We are a two-person model workshop that builds demonstration pieces to order for technical colleges, one customer at a time. Several have asked for a five-finger robotic hand on a turning stand, with the working parts open to view.

1. A left hand of about human size, no more than 115 mm across the four knuckles.
2. Each finger moves on its own, from straight to a fist within half a second when unloaded. The thumb bends, and also swings round in front of the palm.
3. The closed hand holds a 0.1 kg object, 20 mm thick or more, for a minute. With its drive stalled, a fingertip presses with 2.7 N in the nearly closed hand, and the thumb with up to 4.5 N.
4. The hand turns at least 80° to each side without straining its cables.
5. It stands free on a bench with that object in hand. The base fits a 220 mm square, though the hand may reach past it. Height is at most 400 mm with the fingers straight, and mass at most 900 g.
6. It runs from the adapter we stock: 5 V, 6 A, with a 5.5 x 2.1 mm barrel plug. The adapter must cope if every drive stalls at once.
7. Commands come by radio. One switch stops all movement. Switch and socket are at the back.
8. It is used indoors at 10 to 35 °C, and students will handle it.
9. A broken finger can be replaced with hand tools, without cutting glue or unsoldering anything.
10. We expect to sell three a year. This is a cheap product: price matters more than finish or precision.
11. We cannot pay for any tool made for a single part, and one person must be able to put the hand together at a bench.

---

**How many motors 6 A allows**

The adapter sets the motor count before anything else. With three joints in each finger, three in the thumb and a turning base, there are sixteen axes. A metal-geared micro servo draws about 0.8 A at stall, so sixteen would ask for 12.8 A. Seven draw 5.6 A and leave room for 0.2 A of logic. That gives one servo per finger, two for the thumb and one for the base, and every other joint has to follow by linkage.

The same servo suits the width. Its case is 22.8 x 12.2 mm, so four stand side by side through the palm at 25 mm pitch, and the palm comes to 100.5 mm wide. I take 0.18 N m at stall, 0.06 N m steady and 600°/s.

**A finger that pushes both ways**

Cords with return springs are the usual way to curl a finger. They would let the motors sit in the forearm, but the springs take torque from the grip all the time, and cords need tensioning. I choose rigid links, which drive the finger both ways and show students how it works.

The horn, used at 9.5 mm, lifts a wire pushrod that turns an 11 mm lever on the first segment. It turns 110° for 90° at the knuckle, which takes 0.18 s unloaded. The horn turns at least 1.1 times as fast as the knuckle, so the knuckle gets at least 0.18 x 1.1 = 0.2 N m at stall.

A coupler runs from a fixed pin in front of and below the knuckle to a heel behind the middle joint, and bends that joint 92°. Two side links cross the middle segment and bend the tip about 80°. The price is force in the coupler. It works only about 4.2 mm from the middle joint in a fist, and I estimate 63 N in it at stall. Its lower pin therefore gets a post right beside it, and the heel pin a 3.8 mm seat.

At this scale the hubs are too thin to have pins pressed into them. Knuckle, middle joint, tip joint and side links turn on smooth 2 mm headed pins with E-clips, in reamed holes. In the digits, only the couplers' pins are grooved and pressed, into the thicker seats. The coupler's lower pin also runs in a curved gap in the first segment, whose ends stop the knuckle 2° past each end of its travel.

A drill cannot reach every hole in the knuckle lugs if they are part of the palm, because the neighbouring fingers' lugs stand in the way. So each pair is a separate block with two screws. That also makes a finger a unit that can be built on the bench.

**The thumb**

A thumb fixed at an angle would save a servo, but could not swing in front of the palm. One servo hangs upside down in the palm and turns a carrier, and the carrier holds the bend servo. The carrier hangs on the horn above and runs on a 3 mm pin below, so side loads do not rest on the servo alone. It can slide on that pin, because makes of this servo differ by about 0.8 mm in height.

**Turning without winding up the leads**

The simplest turntable puts the hand straight on a servo's spline. That spline would then carry all the tilt, and the servo would block the axis, where the leads want to be. I use a 40 x 52 x 7 mm thin ball bearing under the lid, with a hub through it and an 18 mm way down the middle. There the six leads only twist.

The base servo stands 49.5 mm to the side and drives a 30-tooth gear with a 36-tooth pinion, module 1.5. The hand's 90° then needs 75° of the servo. The spare 15° covers a horn that sits up to half a spline step (8.6°) off centre. The hand gets 0.18 x 30/36 = 0.15 N m at stall. A dog meets a post at 92° to each side.

On a free-standing hand, a sideways push loads the bearing only until the stand tips. Even at 0.75 kg, that happens at 7.4 N x 81 mm = 0.6 N m to the front or back, where the feet's centres are 81 mm out, and at 7.4 N x 108 mm = 0.8 N m to the left or right, where the stand first lands on its bench tabs. On the 46 mm ball circle even 0.8 N m is a pair of 17 N forces, little for a bearing rated at 3.4 kN.

**Making three a year**

The digits, palm, forearm and turntable pieces are printed in PLA, which needs no tooling and keeps its shape at 35 °C. Links and segments are printed solid on their sides, so the layers run along them. The palm and knuckle blocks are printed on their front faces for the same reason. Pivot holes are drilled or reamed afterwards, since a printed hole is too rough for 0.03 mm of running play.

The box and disc are flat, so they are laser cut from 3 mm MDF. Printing a 190 mm box would take far longer and gain nothing. The pushrods are 1.2 mm stainless spring wire, bent to shape. The 114 mm forearm is hollow, and holds the plugs and the folded slack.

A board along the left wall carries the controller module and seven fused servo headers that sense current. The rear switch cuts the supply to all seven servos and leaves the logic on.

**Order of work**

Each digit is pinned together on the bench. The fingers go onto the palm from the index on, because each pushrod's eye screw is driven from the side where the next finger will stand. The turntable is meshed with its servo centred, using a timing hole in each gear. All leads are plugged into the board while the box is open, then the lid goes on and the forearm is screwed down through its open top. The lead sockets hang over the forearm's rim while the hand is plugged in. The keyed spigot under the hand then drops into the forearm and takes five screws.

**Against the list**

The model that follows does not yet have the changes I ask for below under fingertip force and side knocks. Both must be in it, and the work left open below done, before it is released.

- Width: met, 100.5 mm of the 115 mm allowed. At about 180 mm from wrist to fingertip, the hand is of human size.
- Finger movement: met, 0.18 s unloaded against 0.5 s. The thumb swings 90° and bends 70°.
- Holding 0.1 kg: to be tested. Each finger's share is 0.98 / 4 = 0.25 N, against an estimated 0.4 N steady in the open finger and 0.9 N nearly closed, before friction. In a fist the pads stop about 9 mm from the servos, so a 20 mm object is gripped but a pen is only caged.
- Fingertip 2.7 N, thumb 4.5 N: not met yet. The linkage gives 2.7 N with the knuckle at 85°, but only about 1.2 N in an open finger. The thumb gives 3.5 to 4.5 N over its travel. Friction will take some of both, so the levers that the pushrods turn must be longer, and the palm's edge cut back where the thumb's lever passes it. That slows the digits, a finger to about 0.25 s of its 0.5 s, and loads the couplers harder. A finger's lever can grow only to about 13 mm, where its end travels 13 x 1.41 = 18.4 mm of the 19 mm that the horn can give, so the friction measured on a printed digit must show whether that is enough.
- Turning: met, 90° to each side where 80° is asked. The leads' quarter turn over 61 mm takes under 2 mm of their folded slack.
- Standing free: met. The object's centre is 34 mm from the axis, well inside the feet. At 300 mm height, a push of about 2 N to the front or back does tip the stand, and so does one of about 2.7 N to the left or right. A student's elbow can do that, so the floor's four side tabs run 13 mm out past the walls, each with a 4.5 mm hole for a screw into the bench. Four 4 x 16 mm pan-head wood screws come with the hand, since countersunk heads would split the thin tabs, and four M5 washers to fill the 1 mm that the rubber feet leave under the tabs; neither is in the model's parts list yet. Screwed down, the stand no longer gives way at 0.6 to 0.8 N m. A push of 20 N at the palm's upper edge, 255 mm up, then puts 20 x 0.21 = 4.2 N m on the turntable and 20 x 0.077 = 1.5 N m on the wrist, and both still have to be checked for that.
- Base: met within 220 mm, 216 mm across the bench tabs and 190 mm deep, plus about 5 mm for the switch's rocker, not counting the adapter's plug.
- Height: met, about 358 mm of 400 mm with the fingers straight.
- Mass: my budget is 680 g, and the pieces may add up to about 750 g. Whether the 900 g limit holds depends on the infill of the thick prints, so their sliced weights must be added up, and the hand weighed.
- Supply: not shown yet, 5.8 A of the adapter's 6 A with everything stalled, at about 0.8 A a servo. The make bought must be measured, and replaced if it draws more than (6 - 0.2) / 7 = 0.83 A. The board's 5 A fuse is not meant to carry 5.8 A for long, so the control program is to cut the servos after 0.2 s above 4 A.
- Radio: not met yet. The controller module is a Raspberry Pi Pico W, which has a radio, but the control program is still to be written and tested.
- Stop, switch and socket at the back: met. Both sit in the rear wall, and the switch cuts all seven servos.
- Temperature: met for the room, 35 °C against the 55 to 60 °C where PLA softens. A servo's own heat in a long grip is still to be measured. A hot car or a sunny window would soften PLA.
- Handling by students: not met yet for knocks from the side, and otherwise to be tested.
- Finger replacement: met with screwdrivers for the four fingers, not yet for the thumb. With its horn screw, upper ear screw and two block screws out, a finger lifts off together with its horn and pushrod, and its eye screw is undone on the bench. A servo in the hand is harder to change, because hot-melt glue seals its lead at the wrist and has to be peeled away. That glue also holds the collar that shuts in the thumb carrier's pin, so a way to change a broken thumb on its carrier must still be worked out.
- No special tools: met, as no piece needs a mould or die.
- One-person assembly: to be tried, above all joining the six plugs while holding the hand, which may need a rest.
- Price: not costed. Parts, printing and bench hours must be added up before release.

Two weak spots remain. I estimate that a sharp 7 N side knock at the top of a first segment breaks its 2 mm cheeks. A finger can be reprinted, but students will easily knock it that hard, so the cheeks must be thicker, by an amount to be found in knock tests on printed segments. That costs longer pins and a less slim finger. The clearances also add up to about 7 mm of free play at an open fingertip and 3 mm in a fist, so this hand is for gestures and light grasps, not for placing things precisely.

design.py (build123d, millimetres) builds the pieces and their assembly, and ends with product, the parts list, where each made piece names the folder of its shop programs. Its other words: bodies: what moves as one, the first standing still; joins: how the copies of a body hold; joints: a tree, each at 0 in the pose drawn; loops: pins that close a linkage; couples: gears, screws, belts and cables; cables: drawn only; order: each copy with the way it comes from, and how far; show: about six seconds of the product at work; yearly: how many are made in a year; spec: the ratings, loads, sizes and flows of such a product; drives: what moves each axis; tools: tool points with their payload. Part 1 of 3:

FILE: design.py
"""Five-finger linkage hand (left, palm toward -y) on a ribbed forearm, a turntable and a board box."""

import math

from build123d import *


# ---- Fits and fasteners
SIDE_PLAY = 0.3  # beside every link
PUSH_PLAY = 0.2  # across a printed seat, or beside a horn in its pocket
PIN_D, HEEL_PIN_D = 2, 2.5  # also the drilled holes in which the couplers' grooved pins lock
RUN_PLAY = 0.03  # of a reamed hole on its pin: the links magnify it twenty times at a fingertip
FREE_D, HEEL_FREE_D = PIN_D + RUN_PLAY, HEEL_PIN_D + RUN_PLAY
# Every other pivot of a digit is a smooth headed pin with an E-clip, so that nothing is pressed into the thin hubs
PUSH_D = PIN_D + 0.01  # reamed in lugs, cheeks and side links: the pin goes in by thumb, and turns in the piece between them
LONG_GRIP, SHORT_GRIP = 16, 11  # from head to groove: over lugs or side links, and over a fork
PIN_HEAD, PIN_TAIL = (3.5, 0.8), 0.6  # across, high; beyond the groove
CLIP_GROOVE_D, CLIP_D, CLIP_T, CLIP_PLAY, CLIP_TURN = 1.5, 4, 0.4, 0.05, -90  # DIN 6799 1.5, pushed on from behind
SLIP_D = 2.1  # passes a 2 mm screw closely
GROOVED_L, ANCHOR_PIN_L, HEEL_PIN_L, PIN_RIDGE = 10, 16, 6, 0.05  # DIN 1472 grooved pins: the plain half leads, and is the journal
PILOT_2 = 1.6  # for 2 mm tapping screws
PILOT_29 = 2.3  # for 2.9 mm tapping screws
NUT_2, NUT_3 = (2, 4, 1.6), (3, 5.5, 2.4)  # ISO 4032: thread, across flats, height
CLEAR_2 = 2.4
CLEAR_3 = 3.4
SINK_2 = 4.5  # ISO 10642 M2 head
SINK_3 = 6.7  # ISO 10642 M3 head
INSERT_D, INSERT_L = 4, 5  # heat-set insert M3
LEAD_IN, EDGE_BREAK = 0.4, 0.3
DRIVER_HOLE_D = 4.6  # passes the head of a 2 mm screw

# ---- Box and disc
BOARD_T = 3  # MDF
BOX_W = 190
BOX_H = 50  # from the table
PAD_D, PAD_T, PAD_INSET = 12, 1, 14  # rubber feet
FLOOR_TOP = PAD_T + BOARD_T
TAB_W = BOX_W / 10  # lid tabs; the wall teeth between them are twice as wide
TEETH_AT = (-3 * TAB_W, 0, 3 * TAB_W)
TAB_PLAY = 0.3
FLOOR_TABS_AT = (-2.5 * TAB_W, 2.5 * TAB_W)
BENCH_TAB, BENCH_SCREW_OUT, BENCH_HOLE_D = 13, 7, 4.5  # the floor's side tabs run on past the walls, for 4 mm wood screws into the bench
BOX_IN = BOX_W - 2 * BOARD_T
LID_Z = BOX_H - BOARD_T
LID_HOLE_D = 48  # covers the bearing's outer ring
DISC_D = 113
DISC_GAP = 3
DISC_Z = BOX_H + DISC_GAP
JACK_AT, SWITCH_AT = (-45, 24), (0, 24)  # in the rear wall; a push on the switch passes through the box's middle
JACK_HOLE_D = 12.2  # for its M12 neck
SWITCH_HOLE_D, SWITCH_SINK_D = 23, 25  # countersunk from inside to the 2 mm that the switch's wings grip

# ---- TowerPro MG90S micro servo: ears' underside on z = 0, output along z, lead at +x
SERVO_L, SERVO_W = 22.8, 12.2
SERVO_EARS, SERVO_EAR_T, SERVO_EAR_PITCH = 32.3, 2.5, 27.8
SERVO_DOWN, SERVO_UP = 18.5, 4.2
SERVO_AXIS = 6.1  # from the nearer end
SERVO_MID = SERVO_AXIS - SERVO_L / 2
SERVO_COLLAR_D, SERVO_COLLAR_TOP = 11.6, 9.9
SERVO_SPLINE_D, SERVO_SPLINE_TOP = 4.8, 13.8
SERVO_FLOAT = 1  # makes differ by 0.8 in height: what is screwed to a horn has this much room up and down
SERVO_LEAD_Z = 4 - SERVO_DOWN
SERVO_EAR_HOLES = [SERVO_MID + side * SERVO_EAR_PITCH / 2 for side in (-1, 1)]
SERVO_CASE_SCREWS = [(SERVO_MID + side * (SERVO_L / 2 - 2), side * (SERVO_W / 2 - 2)) for side in (-1, 1)]
BAY_L, BAY_W = SERVO_L + 0.5, SERVO_W + 0.5
WINDOW_NOTCH = (1.4, 5)  # lets the lead through a window; the ear there takes a bolt and nut
EAR_PILOT_DEPTH, EAR_BOLT_GRIP = 6, 7
HORN_TOP, HORN_T, HORN_HUB_D = 15, 1.5, 7.2
HORN_ROOT_R, HORN_TIP_R, HORN_TIP = 2.8, 2.2, 12
HORN_RADIUS, HORN_HOLE_PITCH, HORN_SPARE_D = 9.5, 2.5, 1
HORN_HOLE_D, HORN_HOLE_SINK = 1.25, 0.4  # drilled out for the pushrod, and countersunk from both sides so that it can rock
HORN_MID = HORN_TOP - HORN_T / 2
SERVO_STALL, SERVO_STEADY, SERVO_SPEED = 0.18, 0.06, 600  # N m, N m, degrees a second

# ---- Turntable under the lid
HAND_YAW = -12
TURN_RANGE = 90  # to each side of straight ahead
BEARING_BORE, BEARING_OD, BEARING_W = 40, 52, 7  # 6808
BEARING_PITCH, BEARING_BALL, BEARING_BALLS = 46, 3, 28
BEARING_Z = LID_Z - BEARING_W
HOUSING_D, HOUSING_LIP_D, HOUSING_LIP_T = 60, 48.5, 2
HOUSING_Z = BEARING_Z - HOUSING_LIP_T
HOUSING_H = LID_Z - HOUSING_Z
PILLAR_R, PILLAR_ANGLES, HOUSING_LUG_R = 39, (50, 135, -135, -50), 5  # uneven, so the housing goes in one way only
PILLAR_L, PILLAR_SEAT_D = 35, 6.8  # the housing stands on four pillars, and the lid's screws hold it down
HUB_SHOULDER_D = 43.5  # passes through the lid
HUB_GAP = 0.3  # to the drive plate, so that the screws clamp the inner ring
HUB_H = DISC_Z - BEARING_Z - HUB_GAP
HUB_SCREW_R, HUB_SCREW_ANGLE, HUB_PILOT_DEPTH = 15.5, 100, 10
CABLE_WAY_D, CABLE_WAY_FLARE = 18, 1.2  # on the axis, so that the leads only twist; their sockets pass through it
GEAR_MODULE, GEAR_PRESSURE_ANGLE, GEAR_BACKLASH, GEAR_T = 1.5, 20, 0.3, 4
PLATE_TEETH, PINION_TEETH = 30, 36  # the servo turns 75 of its 90 degrees each way; the rest trims out a step of its spline
TURN_RATIO = PLATE_TEETH / PINION_TEETH
GEAR_CENTRES = GEAR_MODULE * (PLATE_TEETH + PINION_TEETH) / 2
GEAR_TOP = HOUSING_Z - SERVO_FLOAT - 0.5
TIMING_D, TIMING_INSET = 2, 4.5  # a hole in each gear, inside its pitch circle: they face each other with servo and hand at centre
RIGGING_AT, RIGGING_D, RIGGING_DEPTH = (-29, 0), 2.2, 5  # a 2 mm rod through the dog into the housing holds the hand at centre meanwhile
DRIVE_PLATE_Z = GEAR_TOP - GEAR_T
DRIVE_PLATE_T = BEARING_Z - DRIVE_PLATE_Z
DRIVE_PILOT_D, DRIVE_PILOT_H = 24, 1.5
DRIVE_NECK = 2.7  # the shoulder is drawn in by this, to clear a pinion that sits high
PINION_BOSS, PINION_BOSS_H, PINION_HORN_PLAY = [((0, 0), 12.5), ((HORN_TIP, 0), 4.5)], 2.5, 0.1
PINION_RECESS_D, PINION_RECESS_Z = 21, -3.5  # over the servo's gear covers
BASE_SERVO_Z = FLOOR_TOP + SERVO_DOWN + SERVO_FLOAT
PINION_DROP = BASE_SERVO_Z + HORN_TOP - GEAR_TOP  # from the horn's top to the teeth
DOG_KNOTS = [((0, 0), 12), (RIGGING_AT, 3.5)]  # meets a post just past each end of the turn
DECK_T, DECK_W, DECK_FORK, POST_R, POST_ANGLE, POST_D = 10, 19, ((GEAR_CENTRES - 11, 0), 7), 32, 73, 10
DECK_SCREW_BORE, DECK_SCREW_SUNK = 6.2, 7.5
POST_PILOT_D, POST_PILOT_H = 7, 0.9  # a 90 degree cone that centres each post
FOOT_SCREW_R, FOOT_DOWEL_D, FOOT_DOWEL_PLAY, FOOT_DOWEL_DEPTH = 15.5, 3, 0.1, 4

# ---- Forearm and wrist
FOREARM_Z = DISC_Z + BOARD_T
FOREARM_H = 114
RIBS = 5
FOREARM_FOOT = (42.5, 50, 15, -50)  # core radius, rib crest radius, half the rib's angle, first rib's direction
FOREARM_TOP = (29.5, 33.5, 10, -93)
FOREARM_SHOULDER_R = 3
FOOT_FLANGE_T, FOOT_BORE_D = 8, 20  # its screws are driven through the open top
SPIGOT_D, SPIGOT_L, SPIGOT_WALL, SPIGOT_PLAY = 47, 9, 6.5, 0.3
KEY_W, KEY_H = 4, 1.5  # on the spigot, under the first rib: the hand goes on one way only
FOREARM_ROOM = [  # radius and height
    (FOOT_BORE_D / 2, 0), (FOOT_BORE_D / 2, FOOT_FLANGE_T), (39, FOOT_FLANGE_T), (31.5, 57), (27.5, 99), (SPIGOT_D / 2, 104),
]
WRIST_Z = FOREARM_Z + FOREARM_H
COLLAR_H, COLLAR_D, COLLAR_PLATE_T, COLLAR_ROOF_T = 8, 55, 1.6, 7
BEADS, BEAD_D, GROOVE_D, GROOVE_W = 2, 54, 52.8, 1
COLLAR_SCREW_DROP, COLLAR_SCREW_SEAT, COLLAR_SCREW_ANGLE = 4.5, 27.5, -66
WRIST_SLOT_AT, WRIST_SLOT = (10, -4), (9, 12, 3)  # width, depth, corner radius
TIE_POST_AT, TIE_POST_D, TIE_POST_Z, TIE_KNOB = (3.5, -5.2), 5, -16, 1  # the leads are tied to it
SEAL_AT, SEAL_R, SEAL_H = (7, -4.5), 8.8, 19  # a mound of hot-melt shuts the slot round the leads
SEAL_WAY_FRONT = [(9.3, 0), (13.4, 0), (13.2, 10), (12, 20), (0, 20), (5.5, 14), (8.6, 6)]  # where they pass through it
SEAL_WAY_SIDE = [(-9.1, 0), (-1.2, 0), (-1.2, 8), (4, 20), (-9.1, 20)]
WRIST_PLUG_X, WRIST_PLUG_PITCH, WRIST_PLUG_Z = 4, 7, 116  # six plugs hang side by side in the forearm
LEAD_SOCKET, LEAD_SOCKET_DEPTH = (9.8, 6.4, 19), 8
BIGHT_X, BIGHT_Z = (-9, -22), (92, 154, 74)  # a fold of slack: drawn out, the sockets hang over the forearm's rim

# ---- Palm, in the hand's frame: x across, y through, z from the floor
PALM_Z = WRIST_Z + COLLAR_H
PALM_T = 10
FINGER_PITCH = 25
FINGER_X = [-46 + k * FINGER_PITCH for k in range(4)]
KNUCKLE_Z = [265.8, 271.3, 267.8, 263.3]
KNUCKLE_Y = 7.2
KNUCKLE_RISE = 10  # over the foot of its block
# Each knuckle's lugs are a block screwed onto the palm's edge, so that a drill reaches their holes
BLOCK_W, BLOCK_FOOT_T, BLOCK_SCREW_X, BLOCK_PILOT_DEPTH = 24.8, 3, 10.2, 8.5
BLOCK_SEAT = -KNUCKLE_RISE - BLOCK_FOOT_T  # from the knuckle
PALM_EDGE_Z = [z + BLOCK_SEAT for z in KNUCKLE_Z]
PALM_STEP_X = [*(x - FINGER_PITCH / 2 for x in FINGER_X), 42]
FINGER_SERVO_SHIFT, FINGER_SERVO_DROP = -1.5, 18.3  # its output from the knuckle
PALM_CORNER_R = 1
PALM_HEEL_Z, PALM_HEEL_R = 224, 8  # lower corner under the little finger
# The edge slants down beside the thumb; its knee leaves a wall that prints round the index servo's window
PALM_FLANK_Z, PALM_FLANK_R, PALM_KNEE, PALM_SPUR = 230, 4, (-51.5, 226), (-45.2, 204)
EAR_BOSS_H, EAR_BOSS_DEPTH = 2.8, EAR_PILOT_DEPTH + 1.5
NECK_X, NECK_TOP_Z, NECK_R = (-9.5, 4), 211, 12
NECK_SCREWS_X, NECK_PILOT_DEPTH = (-6, 0.5), 10
TENON_H, TENON_PLAY = 2, 0.3
FOOT_T, FOOT_END_X, FOOT_R = 2, -36, 4
SWING_X, SWING_SERVO_Z = -22, 212.5
SWING_RANGE = 90
SWING_PIN_D, SWING_SEAT_H = 3, 6  # the pin locks in a seat under the foot; the carrier hangs on the horn, and turns and slides on the pin
SWING_SEAT_X, SWING_SEAT_R, SWING_BOSS_D = (-24.9, -17.6), 3.5, 6.4
SWING_PIN_Z = PALM_Z - SWING_SEAT_H
LEAD_NOTCH = (6, PALM_T, 7)

# ---- Finger, open and upright; points are (y, z), and it bends toward -y
FINGERS = ("index", "middle", "ring", "little")
FINGER_POSE = (12, 14, 13.5, 14.5)
KNUCKLE_RANGE = 90
FINGER_W, CHEEK_T = 10.8, 2
FORK_W = FINGER_W - 2 * CHEEK_T
TONGUE_W = FORK_W - 2 * SIDE_PLAY
LINK_T, LUG_T, COUPLER_T = 2.2, 2, 2.2
OUTER_X = FINGER_W / 2 + SIDE_PLAY  # where lugs and side links begin
COUPLER_X = TONGUE_W / 2 - COUPLER_T
HEEL_X = COUPLER_X - PUSH_PLAY
LUG_R, EYE_R, HEEL_R, TONGUE_R, HUB_R = 3.1, 2.3, 2.5, 2.5, 2.7
LUG_BROW, LUG_CHIN_Z = ((-3, 0.2), 1.6), -7  # the lug's front corner, and where its back meets the palm's
OVERRUN = 2  # a knuckle meets a stop this far past each end of its range, before any link binds
ANCHOR_R, ANCHOR_ANGLE = 5.6, 229  # the coupler's pin on the palm, in front of the knuckle and below it
MIDDLE_JOINT = Vector(-4, 41)  # from the knuckle
LINK_FOOT = Vector(0.2, 48)  # from the knuckle
HEEL = Vector(2.8, -4.7)  # behind the middle joint, where the coupler pushes
TIP_JOINT = Vector(4.5, 26.8)  # from the middle joint
TIP_LUG = Vector(-8.2, 4.2)  # from the tip joint
TIP_SET = -42  # the fingertip's outline is turned by this in the open finger
FINGER_PAD = Vector(-7.3, 18.5)  # end of that outline, from the tip joint
PAD_HOLLOW, PAD_END_T, PAD_END_R, TIP_LUG_R = (-7.3, 7), 2.2, 0.6, 3
TIP_FORK = [((0, 0), TONGUE_R + SIDE_PLAY), ((-6.5, -1.1), 2.2), ((-13, -0.4), 2.2)]  # room for the middle segment
BAR_FRONT, BAR_BACK, WINDOW_Z = -6.6, -1.6, 28.5
BAR_THROAT = [(-3.2, 3.2), (-HUB_R, 0)]  # the hub's front runs without a notch into the round end of the anchor pin's way
BAR_OUTLINE = [  # y, z, radius; the cheeks are deep enough behind the middle joint to shut the heel pin in
    (BAR_FRONT, 3.2), *BAR_THROAT, (2.6, 0.6), (BAR_BACK, 14, 20), (BAR_BACK, 33, 6), (1.3, 38.5, 4), (1.3, 48), (-2, 48), (BAR_FRONT, 44.8, 2.5),
]
STOP_TAIL = ((-1.2, -4.8), 1.7)  # meets the anchor pin in the open finger
ROOT_FORK = [(0.6, -8), (0.6, -3), (-3.4, -3), (-3.4, 6.3), (-7.4, 8), (-9, 8), (-9, -8)]  # room for the anchor's post
GROOVE_FLOOR = [(-2.9, WINDOW_Z), (-5.5, 9.5), (-9, 9.5)]  # the coupler lies in a groove in the bar's back
MIDDLE_KNOTS = [((0, 0), 2.6), ((0.2, 3), 1.9), ((-0.2, 5.6), 2.3), ((1.2, 8.6), 1.8), ((4.6, 20), 1.8), (TIP_JOINT, TONGUE_R)]
COUPLER_KNOTS = [((4.3, 0), 1.7), ((10.5, -1.6), 2.1), ((31.5, -1.7), 2.2), ((37.6, -0.7), 1.9)]  # along it and to the front
LINK_FOOT_R = 2.6
LINK_KNOTS = [(0, 3), (0.25, 2.4), (1, 2.7)]  # share of its length, radius; the waist passes the middle joint's clip in the fist
LEVER_L, LEVER_ANGLE, LEVER_R, LEVER_PILOT_DEPTH = 11, -42, 2.4, 7
SLEEVE_D, SLEEVE_L, SLEEVE_FLANGE = 3, 2.5, (5, 0.5)  # screwed tight on the lever; the pushrod's eye turns on it
EYE_OFFSET = (SLEEVE_L - SLEEVE_FLANGE[1]) / 2  # from the lever's face

# ---- Thumb: a short finger turned a quarter round, so that its +y looks at the palm
THUMB_AT = Vector(-61, 8, 206.3)
THUMB_LEAN, THUMB_RANGE = 18, 70  # it stands folded, leaning outward, and opens from there
THUMB_JOINT = Vector(3, 23)
THUMB_HEEL = Vector(-5.8, 1.4)
THUMB_LEVER_ANGLE, THUMB_LEVER_END_X, THUMB_LEVER_BOSS_L = -37, 8.5, 5
THUMB_LEVER_T, THUMB_LEVER_ROOT = 3, ((2.5, 0.35), 2.7)
THUMB_LEVER_WEB_Z = 3  # the lever's upper flank runs this far up the shank
THUMB_LEVER_X = FINGER_W / 2 - THUMB_LEVER_T
SEGMENT_T, SHANK_Z, THUMB_WINDOW_Z, SILL_ANGLE = 4, 4, 6, -35
THUMB_ANCHOR = Vector(4.9, 3.3)  # the coupler's pin on the carrier, from the knuckle
ANCHOR_LEG = [((-0.5, -6), 1.5), ((1, -4.7), 1.5), ((4.6, -2.3), 1.5)]  # knots (point, radius)
NOSE_Z, NOSE_R, LEDGE_Z = 5.8, 1.2, 5.6  # where the two stops meet the thumb segment
THUMB_COUPLER_T = 3
THUMB_COUPLER_X = TONGUE_W / 2 - THUMB_COUPLER_T
THUMB_HEEL_X = THUMB_COUPLER_X - SIDE_PLAY
THUMB_EYE_X, THUMB_STEP_R = THUMB_LEVER_X - SIDE_PLAY, 6.5  # the coupler is thinner where the lever passes it
THUMB_KNOTS = [((0, 15), SEGMENT_T / 2), (THUMB_JOINT, 2.8)]
THUMB_COUPLER_KNOTS = [((0.2, 6.8), 1.7), ((-7, 17), 1.7)]
THUMB_NAIL = [(-6, 2.5), (-3.1, 10.5), (3.6, 16.8)]  # arc along the folded tip's back, from its joint
THUMB_PAD, THUMB_PAD_ROOT, THUMB_END_R = (5.6, 14.8), (2.6, 3.4), 1
THUMB_TONGUE_ROOT, THUMB_HEEL_ROOT, THUMB_FORK_R = (1.5, 4), (0, 5), 3.2
THUMB_LUG_FOOT = [(-5, -5.5), (2.5, -5.5), (2.5, 0)]  # from the knuckle, upright
BEND_SERVO_AT = Vector(-39, 7.4, 189.1)
CARRIER_Z = (PALM_Z + FOOT_T + SERVO_FLOAT, 201)
CARRIER_BAY_Z = [BEND_SERVO_AT.Z + side * BAY_W / 2 for side in (-1, 1)]
CARRIER_FRONT_Y, CARRIER_WAIST_Y, CARRIER_BACK_Y, CARRIER_END_X = -15, -11.8, 19, -18
CARRIER_POST_X = BEND_SERVO_AT.X + EAR_BOSS_DEPTH
CARRIER_PLAN = [  # x, y, radius; the waist clears the neck at full swing
    (BEND_SERVO_AT.X, CARRIER_FRONT_Y), (-33, CARRIER_FRONT_Y, 5), (-28, CARRIER_WAIST_Y, 3), (CARRIER_END_X, CARRIER_WAIST_Y, 2.5),
    (CARRIER_END_X, 13.7, 1), (CARRIER_POST_X, 16), (CARRIER_POST_X, CARRIER_BACK_Y, 1), (BEND_SERVO_AT.X, CARRIER_BACK_Y),
]
CARRIER_LOBE_R, CARRIER_CHAMFER = 5.5, 0.9
CARRIER_NOSE_R, CARRIER_CHIN_R = (3, 4.5), 4  # its front is rounded above and below, and at the lower outer corner
CARRIER_ARM_T, CARRIER_ARM_X, CARRIER_ARM_Y = 5.6, (-66, -57), THUMB_AT.Y - THUMB_EYE_X  # under the lugs; it narrows past the lever
CARRIER_SKIRT = [(-67.5, 202.5, 2), (-63.5, 195, 4), (-59.5, 193.6, 3), (-56.4, 195, 1), (-56.4, 200.5), (-58.4, 203.5), (-63, 203.5)]  # x, z, radius

# ---- Pushrods: (straight, bend to the left, radius) from the tail of the Z-bend to the end of the eye
ROD_D, ROD_BEND_R, ROD_EYE_PLAY = 1.2, 2.4, 0.08
ROD_EYE_R, ROD_EYE_ANGLE, ROD_NECK_ANGLE = (SLEEVE_D + ROD_EYE_PLAY + ROD_D) / 2, 310, 58  # the neck centres the closed eye on the shank
ROD_TAIL, ROD_JOG = 1.2, 0.4
FINGER_RATIOS, THUMB_RATIOS = (1.1, 1.75), (0.97, 1.4)  # least and most turn of the horn for the knuckle's
Z_BEND = [(ROD_TAIL, 90, ROD_BEND_R)]
FINGER_ROD = [*Z_BEND, (ROD_JOG, -90.5, ROD_BEND_R), (13.4, ROD_NECK_ANGLE, ROD_BEND_R), (0, -ROD_EYE_ANGLE, ROD_EYE_R)]
THUMB_ROD = [*Z_BEND, (ROD_JOG, -95.5, ROD_BEND_R), (13.7, ROD_NECK_ANGLE, ROD_BEND_R), (0, -ROD_EYE_ANGLE, ROD_EYE_R)]

# ---- Rated loads
PAYLOAD, GRASP_AT = 0.1, (-15, -30, 250)  # kg in the closed hand, shared by four fingers, and its middle
TIP_FORCE, THUMB_FORCE = 2.7, 4.5  # N from a stalled servo in the nearly closed hand; an open finger gives about half of that

# ---- Controller
PCB_AT, PCB_SIZE, PCB_T = (-64, 2), (130, 54), 1.6  # it lies along the left wall, terminals to the rear
STANDOFF_H = 10
PCB_Z = FLOOR_TOP + STANDOFF_H
PCB_HOLE_D, PCB_HOLE_INSET = 3.2, 4
PCB_HOLES = [(i * (PCB_SIZE[0] / 2 - PCB_HOLE_INSET), j * (PCB_SIZE[1] / 2 - PCB_HOLE_INSET)) for i in (-1, 1) for j in (-1, 1)]
STANDOFFS_AT = [(PCB_AT[0] - y, PCB_AT[1] + x) for x, y in PCB_HOLES]
HEADER_PITCH, HEADER_HOLE_D, HEADER_BASE_H, PLUG_H = 2.54, 1.2, 3.2, 13  # 2.54 mm servo plug
HEADER_PINS = [(k * HEADER_PITCH, 0) for k in (-1, 0, 1)]
HEADERS_AT = [(-42 + 13 * k, -15) for k in range(7)]
TERMINAL_PITCH, TERMINAL_HOLE_D, TERMINAL_WIRE_Z = 5.08, 1.3, 3.6
TERMINAL_PINS = [(0, k * TERMINAL_PITCH / 2) for k in (-1, 1)]
TERMINALS_AT = [(60, 9), (60, -5)]  # supply, switch
MODULE_AT, MODULE_SIZE = (-39.5, 5), (51, 21, 1)  # its antenna lies at the board's front edge, where the board has no copper
JACK_L, JACK_TAGS_Y = 14, (0, -4)
SWITCH_BEZEL, SWITCH_DEPTH, ROCKER_D, ROCKER_TILT = (26, 2.2), 17, 19.2, 10
SWITCH_TAGS_Y, SWITCH_TAG = (-3.5, 3.5), (6.3, 0.8, 8)
WIRE_D, WIRE_PITCH, POWER_WIRE_D = 1.1, 1.2, 2
TIE_W, TIE_T, TIE_HEAD = 3.6, 1.2, (6.4, 6.2, 4.6)
TIE_EYE_L, TIE_EYE_D, TIE_EYE_T = 7, 8, 2  # the floor tie's screw eye, from its head
FLOOR_TIE_D, WRIST_TIE_D = 10, 11.4  # as drawn closed
TIE_AT = Vector(-17, 0, FLOOR_TOP + (FLOOR_TIE_D + TIE_T + TIE_HEAD[0]) / 2)
TIE_SCREW_AT = (TIE_AT.X, TIE_AT.Y + FLOOR_TIE_D / 2 + TIE_HEAD[2] + TIE_EYE_L)
FAN_X, RISER_X, RISER_Z, ARCH_RISE = -25, -41, 22, 6  # from the floor tie the leads fan out, rise over the board and arch into their plugs
LEAD_PITCH, BUNDLE_AT, BUNDLE_GATHER_X = 1.3, (12, -8.4), 8.5  # the leads lie one behind the other beside the neck

ON_BASE = (Align.CENTER, Align.CENTER, Align.MIN)
HANGING = (Align.CENTER, Align.CENTER, Align.MAX)


# ---------------------------------------------------------------- Outlines


def turned(point, angle):
    return Vector(point).rotate(Axis.Z, angle)


def polar(radius, angle):
    return turned((radius, 0), angle)


def heading(v):
    return math.degrees(math.atan2(v.Y, v.X))


def bar(*knots):
    """Outline of a link through its knots (point, radius), with straight flanks from each to the next."""
    with BuildSketch(mode=Mode.PRIVATE) as outline:
        for point, radius in knots:
            with Locations(Vector(point)):
                Circle(radius)
        for (a, ra), (b, rb) in zip(knots, knots[1:]):
            a, b = Vector(a), Vector(b)
            spread = math.degrees(math.acos((ra - rb) / (b - a).length))
            left, right = (polar(1, heading(b - a) + side * spread) for side in (1, -1))
            Polygon(a + right * ra, b + right * rb, b + left * rb, a + left * ra, align=None)
    return outline.sketch


def rounded(*corners):
    """Outline through corners (x, y) or (x, y, radius), counter-clockwise."""
    with BuildSketch(mode=Mode.PRIVATE) as outline:
        Polygon(*[corner[:2] for corner in corners], align=None)
        for x, y, radius in (corner for corner in corners if len(corner) == 3):
            fillet(outline.vertices().sort_by_distance((x, y, 0))[0], radius)
    return outline.sketch


def horn_outline(play=0):
    with BuildSketch(mode=Mode.PRIVATE) as outline:
        add(bar(((0, 0), HORN_ROOT_R + play), ((HORN_TIP, 0), HORN_TIP_R + play)))
        Circle(HORN_HUB_D / 2 + play)
    return outline.sketch


def gear_outline(teeth):
    """Spur gear with a tooth on +x; each flank is the arc through three points of its involute."""
    pitch_r, pressure = GEAR_MODULE * teeth / 2, math.radians(GEAR_PRESSURE_ANGLE)
    base_r, root_r = pitch_r * math.cos(pressure), pitch_r - 1.25 * GEAR_MODULE
    half_tooth = (math.pi * GEAR_MODULE - GEAR_BACKLASH) / (4 * pitch_r) + math.tan(pressure) - pressure
    rolls = [(radius, math.acos(base_r / radius)) for radius in (base_r, pitch_r, pitch_r + GEAR_MODULE)]
    flank = [polar(radius, math.degrees(half_tooth - math.tan(roll) + roll)) for radius, roll in rolls]
    foot = polar(root_r - GEAR_MODULE, heading(flank[0]))
    with BuildSketch(mode=Mode.PRIVATE) as tooth:
        with BuildLine():
            Polyline((foot.X, 0), foot, flank[0])
            ThreePointArc(*flank)
            Line(flank[-1], (flank[-1].X, 0))
            mirror(about=Plane.XZ)
        make_face()
    with BuildSketch(mode=Mode.PRIVATE) as outline:
        Circle(root_r)
        with PolarLocations(0, teeth):
            add(tooth.sketch)
    return outline.sketch


def servo_bay(depth):
    """The room for a servo's case below its ears, with a lead-in at its mouth."""
    with BuildPart(mode=Mode.PRIVATE) as bay:
        with BuildSketch():
            with Locations((SERVO_MID, 0)):
                Rectangle(BAY_L + 2 * EDGE_BREAK, BAY_W + 2 * EDGE_BREAK)
        extrude(amount=-EDGE_BREAK, taper=45)
        with Locations((SERVO_MID, 0, 0)):
            Box(BAY_L, BAY_W, depth, align=HANGING)
    return bay.part


def servo_window(depth):
    """A bay right through a plate, with the lead's notch, the hole for that ear's bolt and a pocket that holds its nut."""
    with BuildPart(mode=Mode.PRIVATE) as window:
        add(servo_bay(depth))
        with Locations((SERVO_MID + BAY_L / 2, 0, 0)):
            Box(*WINDOW_NOTCH, depth, align=(Align.MIN, Align.CENTER, Align.MAX))
        with Locations((SERVO_EAR_HOLES[1], 0, 0)):
            Cylinder(CLEAR_2 / 2, depth, align=HANGING)
        with BuildSketch(Plane.XY.offset(-depth)):
            with Locations((SERVO_EAR_HOLES[1], 0)):
                RegularPolygon((NUT_2[1] + SIDE_PLAY) / 2, 6, major_radius=False, rotation=30)
        extrude(amount=depth - EAR_BOLT_GRIP)
    return window.part


# ---------------------------------------------------------------- Box and disc

PILLARS = [polar(PILLAR_R, angle) for angle in PILLAR_ANGLES]
POSTS = [polar(POST_R, angle) for angle in (POST_ANGLE, -POST_ANGLE)]
FLOOR_SCREWS = [Vector(at) for at in (*STANDOFFS_AT, *PILLARS, TIE_SCREW_AT)]
FOOT_SCREWS = [polar(FOOT_SCREW_R, 45 + 90 * k) for k in range(4)]
FOOT_DOWELS = [polar(FOOT_SCREW_R, angle) for angle in (0, 165)]  # uneven, so the forearm goes on one way only
HUB_SCREWS = [polar(HUB_SCREW_R, side * HUB_SCREW_ANGLE) for side in (1, -1)]  # not opposite, so the drive plate goes on one way only
PADS = [(i * (BOX_W / 2 - PAD_INSET), j * (BOX_W / 2 - PAD_INSET)) for i in (-1, 1) for j in (-1, 1)]
BENCH_SCREWS = [(side * (BOX_W / 2 + BENCH_SCREW_OUT), at) for side in (-1, 1) for at in FLOOR_TABS_AT]
BASE_SERVO = Location((GEAR_CENTRES, 0, BASE_SERVO_Z), 180)  # its lead toward the axis


def wall_outline(length, floor_tabs):
    with BuildSketch(mode=Mode.PRIVATE) as outline:
        Rectangle(length, LID_Z - PAD_T, align=(Align.CENTER, Align.MIN))
        with Locations(*[(x, BOX_H - PAD_T - BOARD_T / 2) for x in TEETH_AT]):
            Rectangle(2 * TAB_W - TAB_PLAY, BOARD_T)
        for x in floor_tabs:
            with Locations((x, BOARD_T / 2)):
                Rectangle(2 * TAB_W + TAB_PLAY, BOARD_T, mode=Mode.SUBTRACT)
    return outline.sketch


def make_front_wall():
    with BuildPart() as wall:
        extrude(wall_outline(BOX_IN, ()), BOARD_T)
    return wall.part


def make_side_wall():
    with BuildPart() as wall:
        extrude(wall_outline(BOX_W, FLOOR_TABS_AT), BOARD_T)
    return wall.part


def make_rear_wall():
    with BuildPart() as wall:
        extrude(wall_outline(BOX_IN, FLOOR_TABS_AT), BOARD_T)
        with Locations(JACK_AT):
            Hole(JACK_HOLE_D / 2)
        with Locations((*SWITCH_AT, BOARD_T)):
            CounterSinkHole(SWITCH_HOLE_D / 2, SWITCH_SINK_D / 2, counter_sink_angle=90)
    return wall.part


def make_floor():
    with BuildPart() as floor:
        with BuildSketch():
            Rectangle(BOX_IN, BOX_IN)
            for at in FLOOR_TABS_AT:
                with Locations((0, at)):
                    Rectangle(BOX_W + 2 * BENCH_TAB, 2 * TAB_W)
                with Locations((at, BOX_W / 4)):
                    Rectangle(2 * TAB_W, BOX_W / 2)
        extrude(amount=BOARD_T)
        with Locations(*BENCH_SCREWS):
            Hole(BENCH_HOLE_D / 2)
        with Locations(*[Location(at, (180, 0, 0)) for at in FLOOR_SCREWS]):
            CounterSinkHole(CLEAR_3 / 2, SINK_3 / 2, counter_sink_angle=90)
    return floor.part


def make_lid():
    with BuildPart() as lid:
        with BuildSketch():
            Rectangle(BOX_W, BOX_W)
            with PolarLocations((BOX_W - BOARD_T) / 2, 4):
                with Locations(*[(0, at) for at in TEETH_AT]):
                    Rectangle(BOARD_T + 2 * TAB_PLAY, 2 * TAB_W + TAB_PLAY, mode=Mode.SUBTRACT)
        extrude(amount=BOARD_T)
        Hole(LID_HOLE_D / 2)
        with Locations(*PILLARS):
            Hole(CLEAR_3 / 2)
    return lid.part


def make_disc():
    with BuildPart() as disc:
        Cylinder(DISC_D / 2, BOARD_T, align=ON_BASE)
        Hole(FOOT_BORE_D / 2)
        with Locations(*FOOT_SCREWS, *FOOT_DOWELS):
            Hole(CLEAR_3 / 2)
    return disc.part


# ---------------------------------------------------------------- Turntable


def make_bearing_housing():
    with BuildPart() as housing:
        with BuildSketch():
            Circle(HOUSING_D / 2)
            for lug in (*PILLARS, *POSTS, RIGGING_AT):
                add(bar(((0, 0), 2 * HOUSING_LUG_R), (lug, HOUSING_LUG_R)))
        extrude(amount=HOUSING_H)
        with Locations((0, 0, HOUSING_H)):
            CounterBoreHole(HOUSING_LIP_D / 2, (BEARING_OD + PUSH_PLAY) / 2, BEARING_W)
        chamfer(housing.faces().sort_by(Axis.Z)[-1].inner_wires().edges(), LEAD_IN)
        with Locations(*[Location(pillar, (180, 0, 0)) for pillar in PILLARS]):
            CounterBoreHole(CLEAR_3 / 2, PILLAR_SEAT_D / 2, FLOOR_TOP + PILLAR_L - HOUSING_Z)
        with Locations(*[post + (0, 0, HOUSING_H) for post in POSTS]):
            CounterBoreHole(CLEAR_3 / 2, INSERT_D / 2, INSERT_L)
        with Locations(*POSTS):
            Cone(POST_PILOT_D / 2 + SIDE_PLAY, 0, POST_PILOT_D / 2 + SIDE_PLAY, align=ON_BASE, mode=Mode.SUBTRACT)
        with Locations(RIGGING_AT):
            Hole(RIGGING_D / 2, RIGGING_DEPTH)
    return housing.part


def make_servo_deck():
    """A fork from the two posts to the base servo, which stands beside the axis. Top face on z = 0."""
    post_h, servo = HOUSING_Z - BASE_SERVO_Z, Pos(0, 0, -BASE_SERVO_Z) * BASE_SERVO
    with BuildPart() as deck:
        with BuildSketch():
            add(bar((POSTS[0], POST_D / 2), DECK_FORK, (POSTS[1], POST_D / 2)))
            add(bar(*[((GEAR_CENTRES - SERVO_MID + side * BAY_L / 2, 0), DECK_W / 2) for side in (-1, 1)]))
        extrude(amount=-DECK_T)
        with Locations(servo):
            add(servo_window(DECK_T), mode=Mode.SUBTRACT)
            with Locations((SERVO_EAR_HOLES[0], 0)):
                Hole(PILOT_2 / 2, EAR_PILOT_DEPTH)
        with Locations(*POSTS):
            Cylinder(POST_D / 2, post_h, align=ON_BASE)
            with Locations((0, 0, post_h)):
                Cone(POST_PILOT_D / 2, POST_PILOT_D / 2 - POST_PILOT_H, POST_PILOT_H, align=ON_BASE)
        with Locations(*[Location(post - (0, 0, DECK_T), (180, 0, 0)) for post in POSTS]):
            CounterBoreHole(CLEAR_3 / 2, DECK_SCREW_BORE / 2, DECK_SCREW_SUNK)
    return deck.part


def make_hub():
    """Top face on z = 0."""
    with BuildPart() as hub:
        Cylinder((BEARING_BORE - PUSH_PLAY) / 2, HUB_H, align=HANGING)
        Cylinder(HUB_SHOULDER_D / 2, DISC_Z - LID_Z, align=HANGING)
        chamfer(hub.edges().group_by(Axis.Z)[0] + hub.edges().group_by(Axis.Z)[-1], LEAD_IN)
        CounterSinkHole(CABLE_WAY_D / 2, CABLE_WAY_D / 2 + CABLE_WAY_FLARE, counter_sink_angle=90)
        with Locations(*FOOT_SCREWS):
            Hole(INSERT_D / 2, INSERT_L + 2)
        with Locations(*FOOT_DOWELS):
            Hole((FOOT_DOWEL_D + FOOT_DOWEL_PLAY) / 2, FOOT_DOWEL_DEPTH)
        with Locations((0, 0, -HUB_H)):
            Hole((DRIVE_PILOT_D + PUSH_PLAY) / 2, DRIVE_PILOT_H + HUB_GAP)
            with Locations(*HUB_SCREWS):
                Hole(PILOT_29 / 2, HUB_PILOT_DEPTH)
    return hub.part


def make_drive_plate():
    """The turntable's gear, with the stop dog opposite the pinion."""
    with BuildPart() as plate:
        with Locations((0, 0, GEAR_T)):  # shoulder for the inner ring, drawn in below to clear the pinion
            Cylinder(HUB_SHOULDER_D / 2, DRIVE_PLATE_T - GEAR_T, align=ON_BASE)
        chamfer(plate.faces().sort_by(Axis.Z)[0].edges(), DRIVE_NECK)
        Cylinder(DRIVE_PILOT_D / 2, DRIVE_PLATE_T + DRIVE_PILOT_H, align=ON_BASE)
        chamfer(plate.faces().sort_by(Axis.Z)[-1].edges(), LEAD_IN)
        with BuildSketch():
            add(gear_outline(PLATE_TEETH))
            add(bar(*DOG_KNOTS))
        extrude(amount=GEAR_T)
        with Locations(Rot(180, 0, 0)):
            CounterSinkHole(CABLE_WAY_D / 2, CABLE_WAY_D / 2 + CABLE_WAY_FLARE, counter_sink_angle=90)
        with Locations(*HUB_SCREWS):
            Hole(CLEAR_3 / 2)
        with Locations(RIGGING_AT):
            Hole(RIGGING_D / 2)
        with Locations((GEAR_MODULE * PLATE_TEETH / 2 - TIMING_INSET, 0)):
            Hole(TIMING_D / 2, GEAR_T / 2)
    return plate.part


def make_pinion():
    """It sits over the base servo's horn, whose top is z = 0, and the horn's screw holds both."""
    with BuildPart() as pinion:
        with BuildSketch(Plane.XY.offset(-PINION_DROP)):
            add(gear_outline(PINION_TEETH), rotation=180 / PINION_TEETH)
        extrude(amount=-GEAR_T)
        with BuildSketch(Plane.XY.offset(-PINION_DROP)):
            add(bar(*PINION_BOSS))
        extrude(amount=PINION_DROP + PINION_BOSS_H)
        with BuildSketch():
            add(horn_outline(PINION_HORN_PLAY))
        extrude(amount=-PINION_DROP - GEAR_T, mode=Mode.SUBTRACT)
        with Locations((0, 0, PINION_RECESS_Z)):
            Cylinder(PINION_RECESS_D / 2, GEAR_T, align=HANGING, mode=Mode.SUBTRACT)
        chamfer(pinion.faces().sort_by(Axis.Z)[0].inner_wires().edges(), EDGE_BREAK)
        Hole(CLEAR_2 / 2)
        with Locations((TIMING_INSET - GEAR_MODULE * PINION_TEETH / 2, 0)):
            Hole(TIMING_D / 2)
    return pinion.part


# ---------------------------------------------------------------- Forearm and wrist


def rib_points(core, crest, half_angle, first):
    """Root, crest and root of each rib, and the middle of the core between two ribs."""
    step = 360 / RIBS
    one_rib = ((core, -half_angle), (crest, 0), (core, half_angle), (core, step / 2))
    return [polar(radius, first + k * step + angle) for k in range(RIBS) for radius, angle in one_rib]


def collar_screw_places(radius, z):
    angles = [COLLAR_SCREW_ANGLE + k * 360 / RIBS for k in range(RIBS)]
    return [Plane(polar(radius, angle) + (0, 0, z), z_dir=polar(1, angle)).location for angle in angles]


def spigot_key(play=0):
    """The collar's key, hanging from its shoulder on z = 0; with play, the forearm's keyway."""
    with BuildPart(mode=Mode.PRIVATE) as key:
        with PolarLocations(SPIGOT_D / 2, 1, FOREARM_TOP[3]):
            Box(2 * KEY_H + play, KEY_W + play, SPIGOT_L - 2 * LEAD_IN + 2 * play, align=HANGING)
        chamfer(key.edges().group_by(Axis.Z)[0], LEAD_IN)
    return key.part


def make_forearm():
    foot, top = rib_points(*FOREARM_FOOT), rib_points(*FOREARM_TOP)
    with BuildPart() as forearm:
        for share in (0, 0.25, 0.5, 0.75, 1):
            points = [a + (b - a) * share for a, b in zip(foot, top)]
            with BuildSketch(Plane.XY.offset(FOREARM_H * share)):
                with BuildLine():
                    for k in range(0, len(points), 2):
                        ThreePointArc(points[k], points[k + 1], points[(k + 2) % len(points)])
                make_face()
        loft()
        fillet(forearm.faces().sort_by(Axis.Z)[-1].edges(), FOREARM_SHOULDER_R)
        with BuildSketch(Plane.XZ):
            mouth = [(SPIGOT_D / 2, FOREARM_H - LEAD_IN), (SPIGOT_D / 2 + LEAD_IN, FOREARM_H)]
            Polygon((0, 0), *FOREARM_ROOM, *mouth, (0, FOREARM_H), align=None)
        revolve(axis=Axis.Z, mode=Mode.SUBTRACT)
        with Locations((0, 0, FOREARM_H)):
            add(spigot_key(SPIGOT_PLAY), mode=Mode.SUBTRACT)
        with Locations(*FOOT_SCREWS):
            Hole(CLEAR_3 / 2, FOOT_FLANGE_T)
        with Locations(*FOOT_DOWELS):
            Hole(FOOT_DOWEL_D / 2, FOOT_FLANGE_T)
        with Locations(*collar_screw_places(COLLAR_SCREW_SEAT, FOREARM_H - COLLAR_SCREW_DROP)):
            Hole(CLEAR_2 / 2, SPIGOT_WALL)
            Cylinder(DRIVER_HOLE_D / 2, SPIGOT_WALL, align=ON_BASE, mode=Mode.SUBTRACT)
    return forearm.part


def swing_seat(play=0):
    """Plan of the seat for the thumb's swing pin."""
    with BuildSketch(mode=Mode.PRIVATE) as outline:
        with Locations((sum(SWING_SEAT_X) / 2, 0)):
            RectangleRounded(SWING_SEAT_X[1] - SWING_SEAT_X[0] + play, PALM_T + play, SWING_SEAT_R)
    return outline.sketch


def make_wrist_collar():
    """Its shoulder lies on z = 0."""
    spigot_r, bore_r = (SPIGOT_D - SPIGOT_PLAY) / 2, SPIGOT_D / 2 - SPIGOT_WALL
    plate_z, roof_z = COLLAR_H - COLLAR_PLATE_T, COLLAR_H - COLLAR_ROOF_T
    pitch = plate_z / BEADS
    with BuildPart() as collar:
        with BuildSketch(Plane.XZ):
            with BuildLine():
                Polyline(
                    (GROOVE_D / 2, plate_z), (COLLAR_D / 2, plate_z), (COLLAR_D / 2, COLLAR_H), (0, COLLAR_H), (0, roof_z), (bore_r, roof_z),
                    (bore_r, -SPIGOT_L), (spigot_r - LEAD_IN, -SPIGOT_L), (spigot_r, LEAD_IN - SPIGOT_L), (spigot_r, 0), (GROOVE_D / 2, 0),
                )
                for z in (k * pitch for k in range(BEADS)):
                    bead = ThreePointArc((GROOVE_D / 2, z), (BEAD_D / 2, z + (pitch - GROOVE_W) / 2), (GROOVE_D / 2, z + pitch - GROOVE_W))
                    Line(bead @ 1, (GROOVE_D / 2, z + pitch))
            make_face()
        revolve(axis=Axis.Z)
        add(spigot_key())
        with BuildSketch(Plane.XY.offset(COLLAR_H)):  # mortise for the neck
            with Locations((sum(NECK_X) / 2, 0)):
                Rectangle(NECK_X[1] - NECK_X[0] + TENON_PLAY, PALM_T + TENON_PLAY)
        extrude(amount=-TENON_H, mode=Mode.SUBTRACT)
        with BuildSketch(Plane.XY.offset(COLLAR_H)):  # way for the leads
            with Locations(WRIST_SLOT_AT):
                RectangleRounded(*WRIST_SLOT)
        extrude(amount=-COLLAR_ROOF_T, mode=Mode.SUBTRACT)
        with Locations((*TIE_POST_AT, TIE_POST_Z)):
            Cylinder(TIE_POST_D / 2, roof_z - TIE_POST_Z, align=ON_BASE)
            Cone(TIE_POST_D / 2 + TIE_KNOB, TIE_POST_D / 2, TIE_KNOB, align=ON_BASE)
        with Locations(*[(x, 0) for x in NECK_SCREWS_X]):
            Hole(CLEAR_3 / 2)
        with BuildSketch(Plane.XY.offset(COLLAR_H)):  # pocket for the swing pin's seat; its floor shuts the pin in
            add(swing_seat(TENON_PLAY))
        extrude(amount=-SWING_SEAT_H - PUSH_PLAY, mode=Mode.SUBTRACT)
        with Locations(*collar_screw_places(spigot_r, -COLLAR_SCREW_DROP)):
            Hole(PILOT_2 / 2, SPIGOT_WALL + 1)
    return collar.part


# ---------------------------------------------------------------- Palm and thumb carrier

FINGER_SERVOS = [Plane((x + FINGER_SERVO_SHIFT, PALM_T / 2, z - FINGER_SERVO_DROP), (0, 0, 1), (0, 1, 0)).location for x, z in zip(FINGER_X, KNUCKLE_Z)]
BEND_SERVO = Plane(BEND_SERVO_AT, (0, 1, 0), (-1, 0, 0)).location
SWING_SERVO = Plane((SWING_X, 0, SWING_SERVO_Z), (1, 0, 0), (0, 0, -1)).location
KNUCKLES = [Location((x, KNUCKLE_Y, z)) for x, z in zip(FINGER_X, KNUCKLE_Z)]
ANCHOR = polar(ANCHOR_R, ANCHOR_ANGLE)
BLOCK_SCREWS = [Pos(side * BLOCK_SCREW_X, -KNUCKLE_Y, -KNUCKLE_RISE) for side in (-1, 1)]
BLOCK_SERVO = KNUCKLES[0].inverse() * FINGER_SERVOS[0]
THUMB_KNUCKLE = Location(THUMB_AT, (0, 0, -90)) * Rot(THUMB_LEAN, 0, 0)


def ear_holes(servo):
    return [servo * Pos(x, 0, 0) for x in SERVO_EAR_HOLES]

def pin_holes(face_x, d, *places):
    """Holes along x at points (y, z), with a lead-in in the face where the pin enters."""
    with BuildPart(mode=Mode.PRIVATE) as holes:
        with Locations(*[Plane((face_x, *tuple(Vector(at))[:2]), z_dir=(-face_x, 0, 0)) for at in places]):
            Cylinder(d / 2, LONG_GRIP + PIN_D, align=ON_BASE)
            Cone(d / 2 + EDGE_BREAK, d / 2, EDGE_BREAK, align=ON_BASE)
    return holes.part


def make_knuckle_block():
    """Two lugs on a foot that roofs the servo's window. The knuckle is the origin."""
    back, front, face = PALM_T / 2 - KNUCKLE_Y, -PALM_T / 2 - KNUCKLE_Y, OUTER_X + LUG_T
    brow, brow_r = LUG_BROW
    with BuildPart() as block:
        with Locations((0, -KNUCKLE_Y, -KNUCKLE_RISE)):
            Box(BLOCK_W, PALM_T, BLOCK_FOOT_T, align=HANGING)
        chamfer(block.edges().filter_by(Axis.Y), EDGE_BREAK)
        with Locations((0, back, -KNUCKLE_RISE)):  # boss for the screw of the servo's upper ear
            Box(2 * OUTER_X, EAR_BOSS_DEPTH, EAR_BOSS_H, align=(Align.CENTER, Align.MAX, Align.MIN))
        with BuildSketch(Plane.YZ.offset(-face), Plane.YZ.offset(OUTER_X)):
            add(bar(((0, 0), LUG_R), LUG_BROW))
            Polygon(Vector(brow) + polar(brow_r, 145), (front, -KNUCKLE_RISE), (back, -KNUCKLE_RISE), (back, LUG_CHIN_Z), polar(LUG_R, -45), align=None)
        extrude(amount=LUG_T)
        with BuildSketch(Plane.YZ.offset(-TONGUE_W / 2)):  # post that carries the anchor pin beside the coupler
            add(bar((ANCHOR, EYE_R), ((ANCHOR.X - EYE_R / 2, -KNUCKLE_RISE + EYE_R / 2), EYE_R)))
        extrude(amount=TONGUE_W / 2 + HEEL_X)
        with Locations(BLOCK_SERVO):
            add(servo_bay(PALM_T), mode=Mode.SUBTRACT)
        with Locations(ear_holes(BLOCK_SERVO)[1]):
            Cylinder(PILOT_2 / 2, EAR_PILOT_DEPTH, align=HANGING, mode=Mode.SUBTRACT)
        with Locations(*BLOCK_SCREWS):
            Hole(SLIP_D / 2, BLOCK_FOOT_T)
        add(pin_holes(face, PUSH_D, (0, 0)), mode=Mode.SUBTRACT)
        add(pin_holes(-face, PIN_D, ANCHOR), mode=Mode.SUBTRACT)
    return block.part


def make_palm():
    x0, x1, x2, x3, x4 = PALM_STEP_X
    z1, z2, z3, z4 = PALM_EDGE_Z
    foot_z, ear_x = PALM_Z + FOOT_T, SWING_X + SERVO_MID - SERVO_EARS / 2 - SIDE_PLAY
    outline = rounded(
        (NECK_X[0], PALM_Z - TENON_H), (NECK_X[1], PALM_Z - TENON_H), (NECK_X[1], NECK_TOP_Z, NECK_R), (x4, PALM_HEEL_Z, PALM_HEEL_R), (x4, z4),
        (x3, z4), (x3, z3), (x2, z3), (x2, z2), (x1, z2), (x1, z1), (x0, z1), (x0, PALM_FLANK_Z, PALM_FLANK_R),
        (*PALM_KNEE, PALM_FLANK_R), PALM_SPUR, (ear_x, PALM_SPUR[1]), (ear_x, SWING_SERVO_Z), (NECK_X[0], SWING_SERVO_Z, PALM_CORNER_R),
    )
    with BuildPart() as palm:
        with BuildSketch(Plane.XZ):
            add(outline)
        extrude(amount=PALM_T / 2, both=True)
        chamfer(palm.faces().sort_by(Axis.Z)[0].edges(), LEAD_IN)
        with BuildSketch(Plane.XY.offset(PALM_Z)):  # foot under the thumb, forked for the carrier's boss
            add(rounded((FOOT_END_X, -PALM_T / 2, FOOT_R), (NECK_X[0], -PALM_T / 2), (NECK_X[0], PALM_T / 2), (FOOT_END_X, PALM_T / 2, FOOT_R)))
            add(bar(*[((x, 0), SWING_BOSS_D / 2 + SIDE_PLAY) for x in (FOOT_END_X, SWING_X)]), mode=Mode.SUBTRACT)
        extrude(amount=FOOT_T)
        with BuildSketch(Plane.XY.offset(PALM_Z)):
            add(swing_seat())
        extrude(amount=-SWING_SEAT_H)
        chamfer(palm.faces().sort_by(Axis.Z)[0].edges(), LEAD_IN)
        with Locations(*FINGER_SERVOS):
            add(servo_bay(PALM_T), mode=Mode.SUBTRACT)
        with Locations(SWING_SERVO):
            add(servo_bay(SERVO_DOWN + SIDE_PLAY), mode=Mode.SUBTRACT)
            with Locations((SERVO_AXIS, 0, SERVO_LEAD_Z)):  # notch for the swing servo's lead
                Box(*LEAD_NOTCH, align=(Align.MIN, Align.CENTER, Align.CENTER), mode=Mode.SUBTRACT)
        with Locations(*[ear_holes(servo)[0] for servo in FINGER_SERVOS], *ear_holes(SWING_SERVO)):
            Cylinder(PILOT_2 / 2, EAR_PILOT_DEPTH, align=HANGING, mode=Mode.SUBTRACT)
        with Locations(*KNUCKLES), Locations(*BLOCK_SCREWS):
            Cylinder(PILOT_2 / 2, BLOCK_FOOT_T + BLOCK_PILOT_DEPTH, align=HANGING, mode=Mode.SUBTRACT)
        with Locations(Location((SWING_X, 0, SWING_PIN_Z), (180, 0, 0))):
            CounterSinkHole(SWING_PIN_D / 2, SWING_PIN_D / 2 + EDGE_BREAK, SWING_SEAT_H, 90)
        with Locations((SWING_X + SERVO_EAR_HOLES[1], 0, foot_z)):
            Hole(DRIVER_HOLE_D / 2, FOOT_T)
        with Locations(*[(x, 0, PALM_Z - TENON_H) for x in NECK_SCREWS_X]):
            Hole(PILOT_29 / 2, NECK_PILOT_DEPTH)
    return palm.part


def thumb_lugs():
    """Two lugs for the thumb's pin, its two stops, and the block for its coupler's pin."""
    foot, face = [turned(corner, -THUMB_LEAN) for corner in THUMB_LUG_FOOT], OUTER_X + LUG_T
    nose = turned((SEGMENT_T / 2 + NOSE_R, NOSE_Z), -OVERRUN)
    ledge = [turned((-SEGMENT_T / 2, z), THUMB_RANGE + OVERRUN) for z in (SHANK_Z, LEDGE_Z)]
    with BuildPart(mode=Mode.PRIVATE) as lugs:
        with BuildSketch(Plane.YZ.offset(-face)):  # anchor block
            add(bar(*ANCHOR_LEG, (THUMB_ANCHOR, HEEL_R)))
        extrude(amount=face + THUMB_HEEL_X)
        with BuildSketch(Plane.YZ.offset(THUMB_HEEL_X)):  # its nose is the stop behind the thumb
            add(bar((THUMB_ANCHOR, HEEL_R), (nose, NOSE_R)))
        extrude(amount=-FINGER_W / 2 - THUMB_HEEL_X)
        with BuildSketch(Plane.YZ):  # the ledge is the stop in front of it
            Polygon(*ledge, *foot[:2], align=None)
        extrude(amount=OUTER_X, both=True)
        with BuildSketch(Plane.YZ.offset(-face)):
            add(bar(((0, 0), TONGUE_R), (THUMB_ANCHOR, HEEL_R)))
            Polygon((0, 0), *(knot for knot, _ in ANCHOR_LEG), THUMB_ANCHOR, align=None)
        extrude(amount=LUG_T)
        with BuildSketch(Plane.YZ.offset(-face), Plane.YZ.offset(OUTER_X)):
            Circle(LUG_R)
            Polygon(polar(LUG_R, 150), *foot, (0, 0), align=None)
        extrude(amount=LUG_T)
        add(pin_holes(face, PUSH_D, (0, 0)), mode=Mode.SUBTRACT)
        add(pin_holes(-face, HEEL_PIN_D, THUMB_ANCHOR), mode=Mode.SUBTRACT)
    return lugs.part
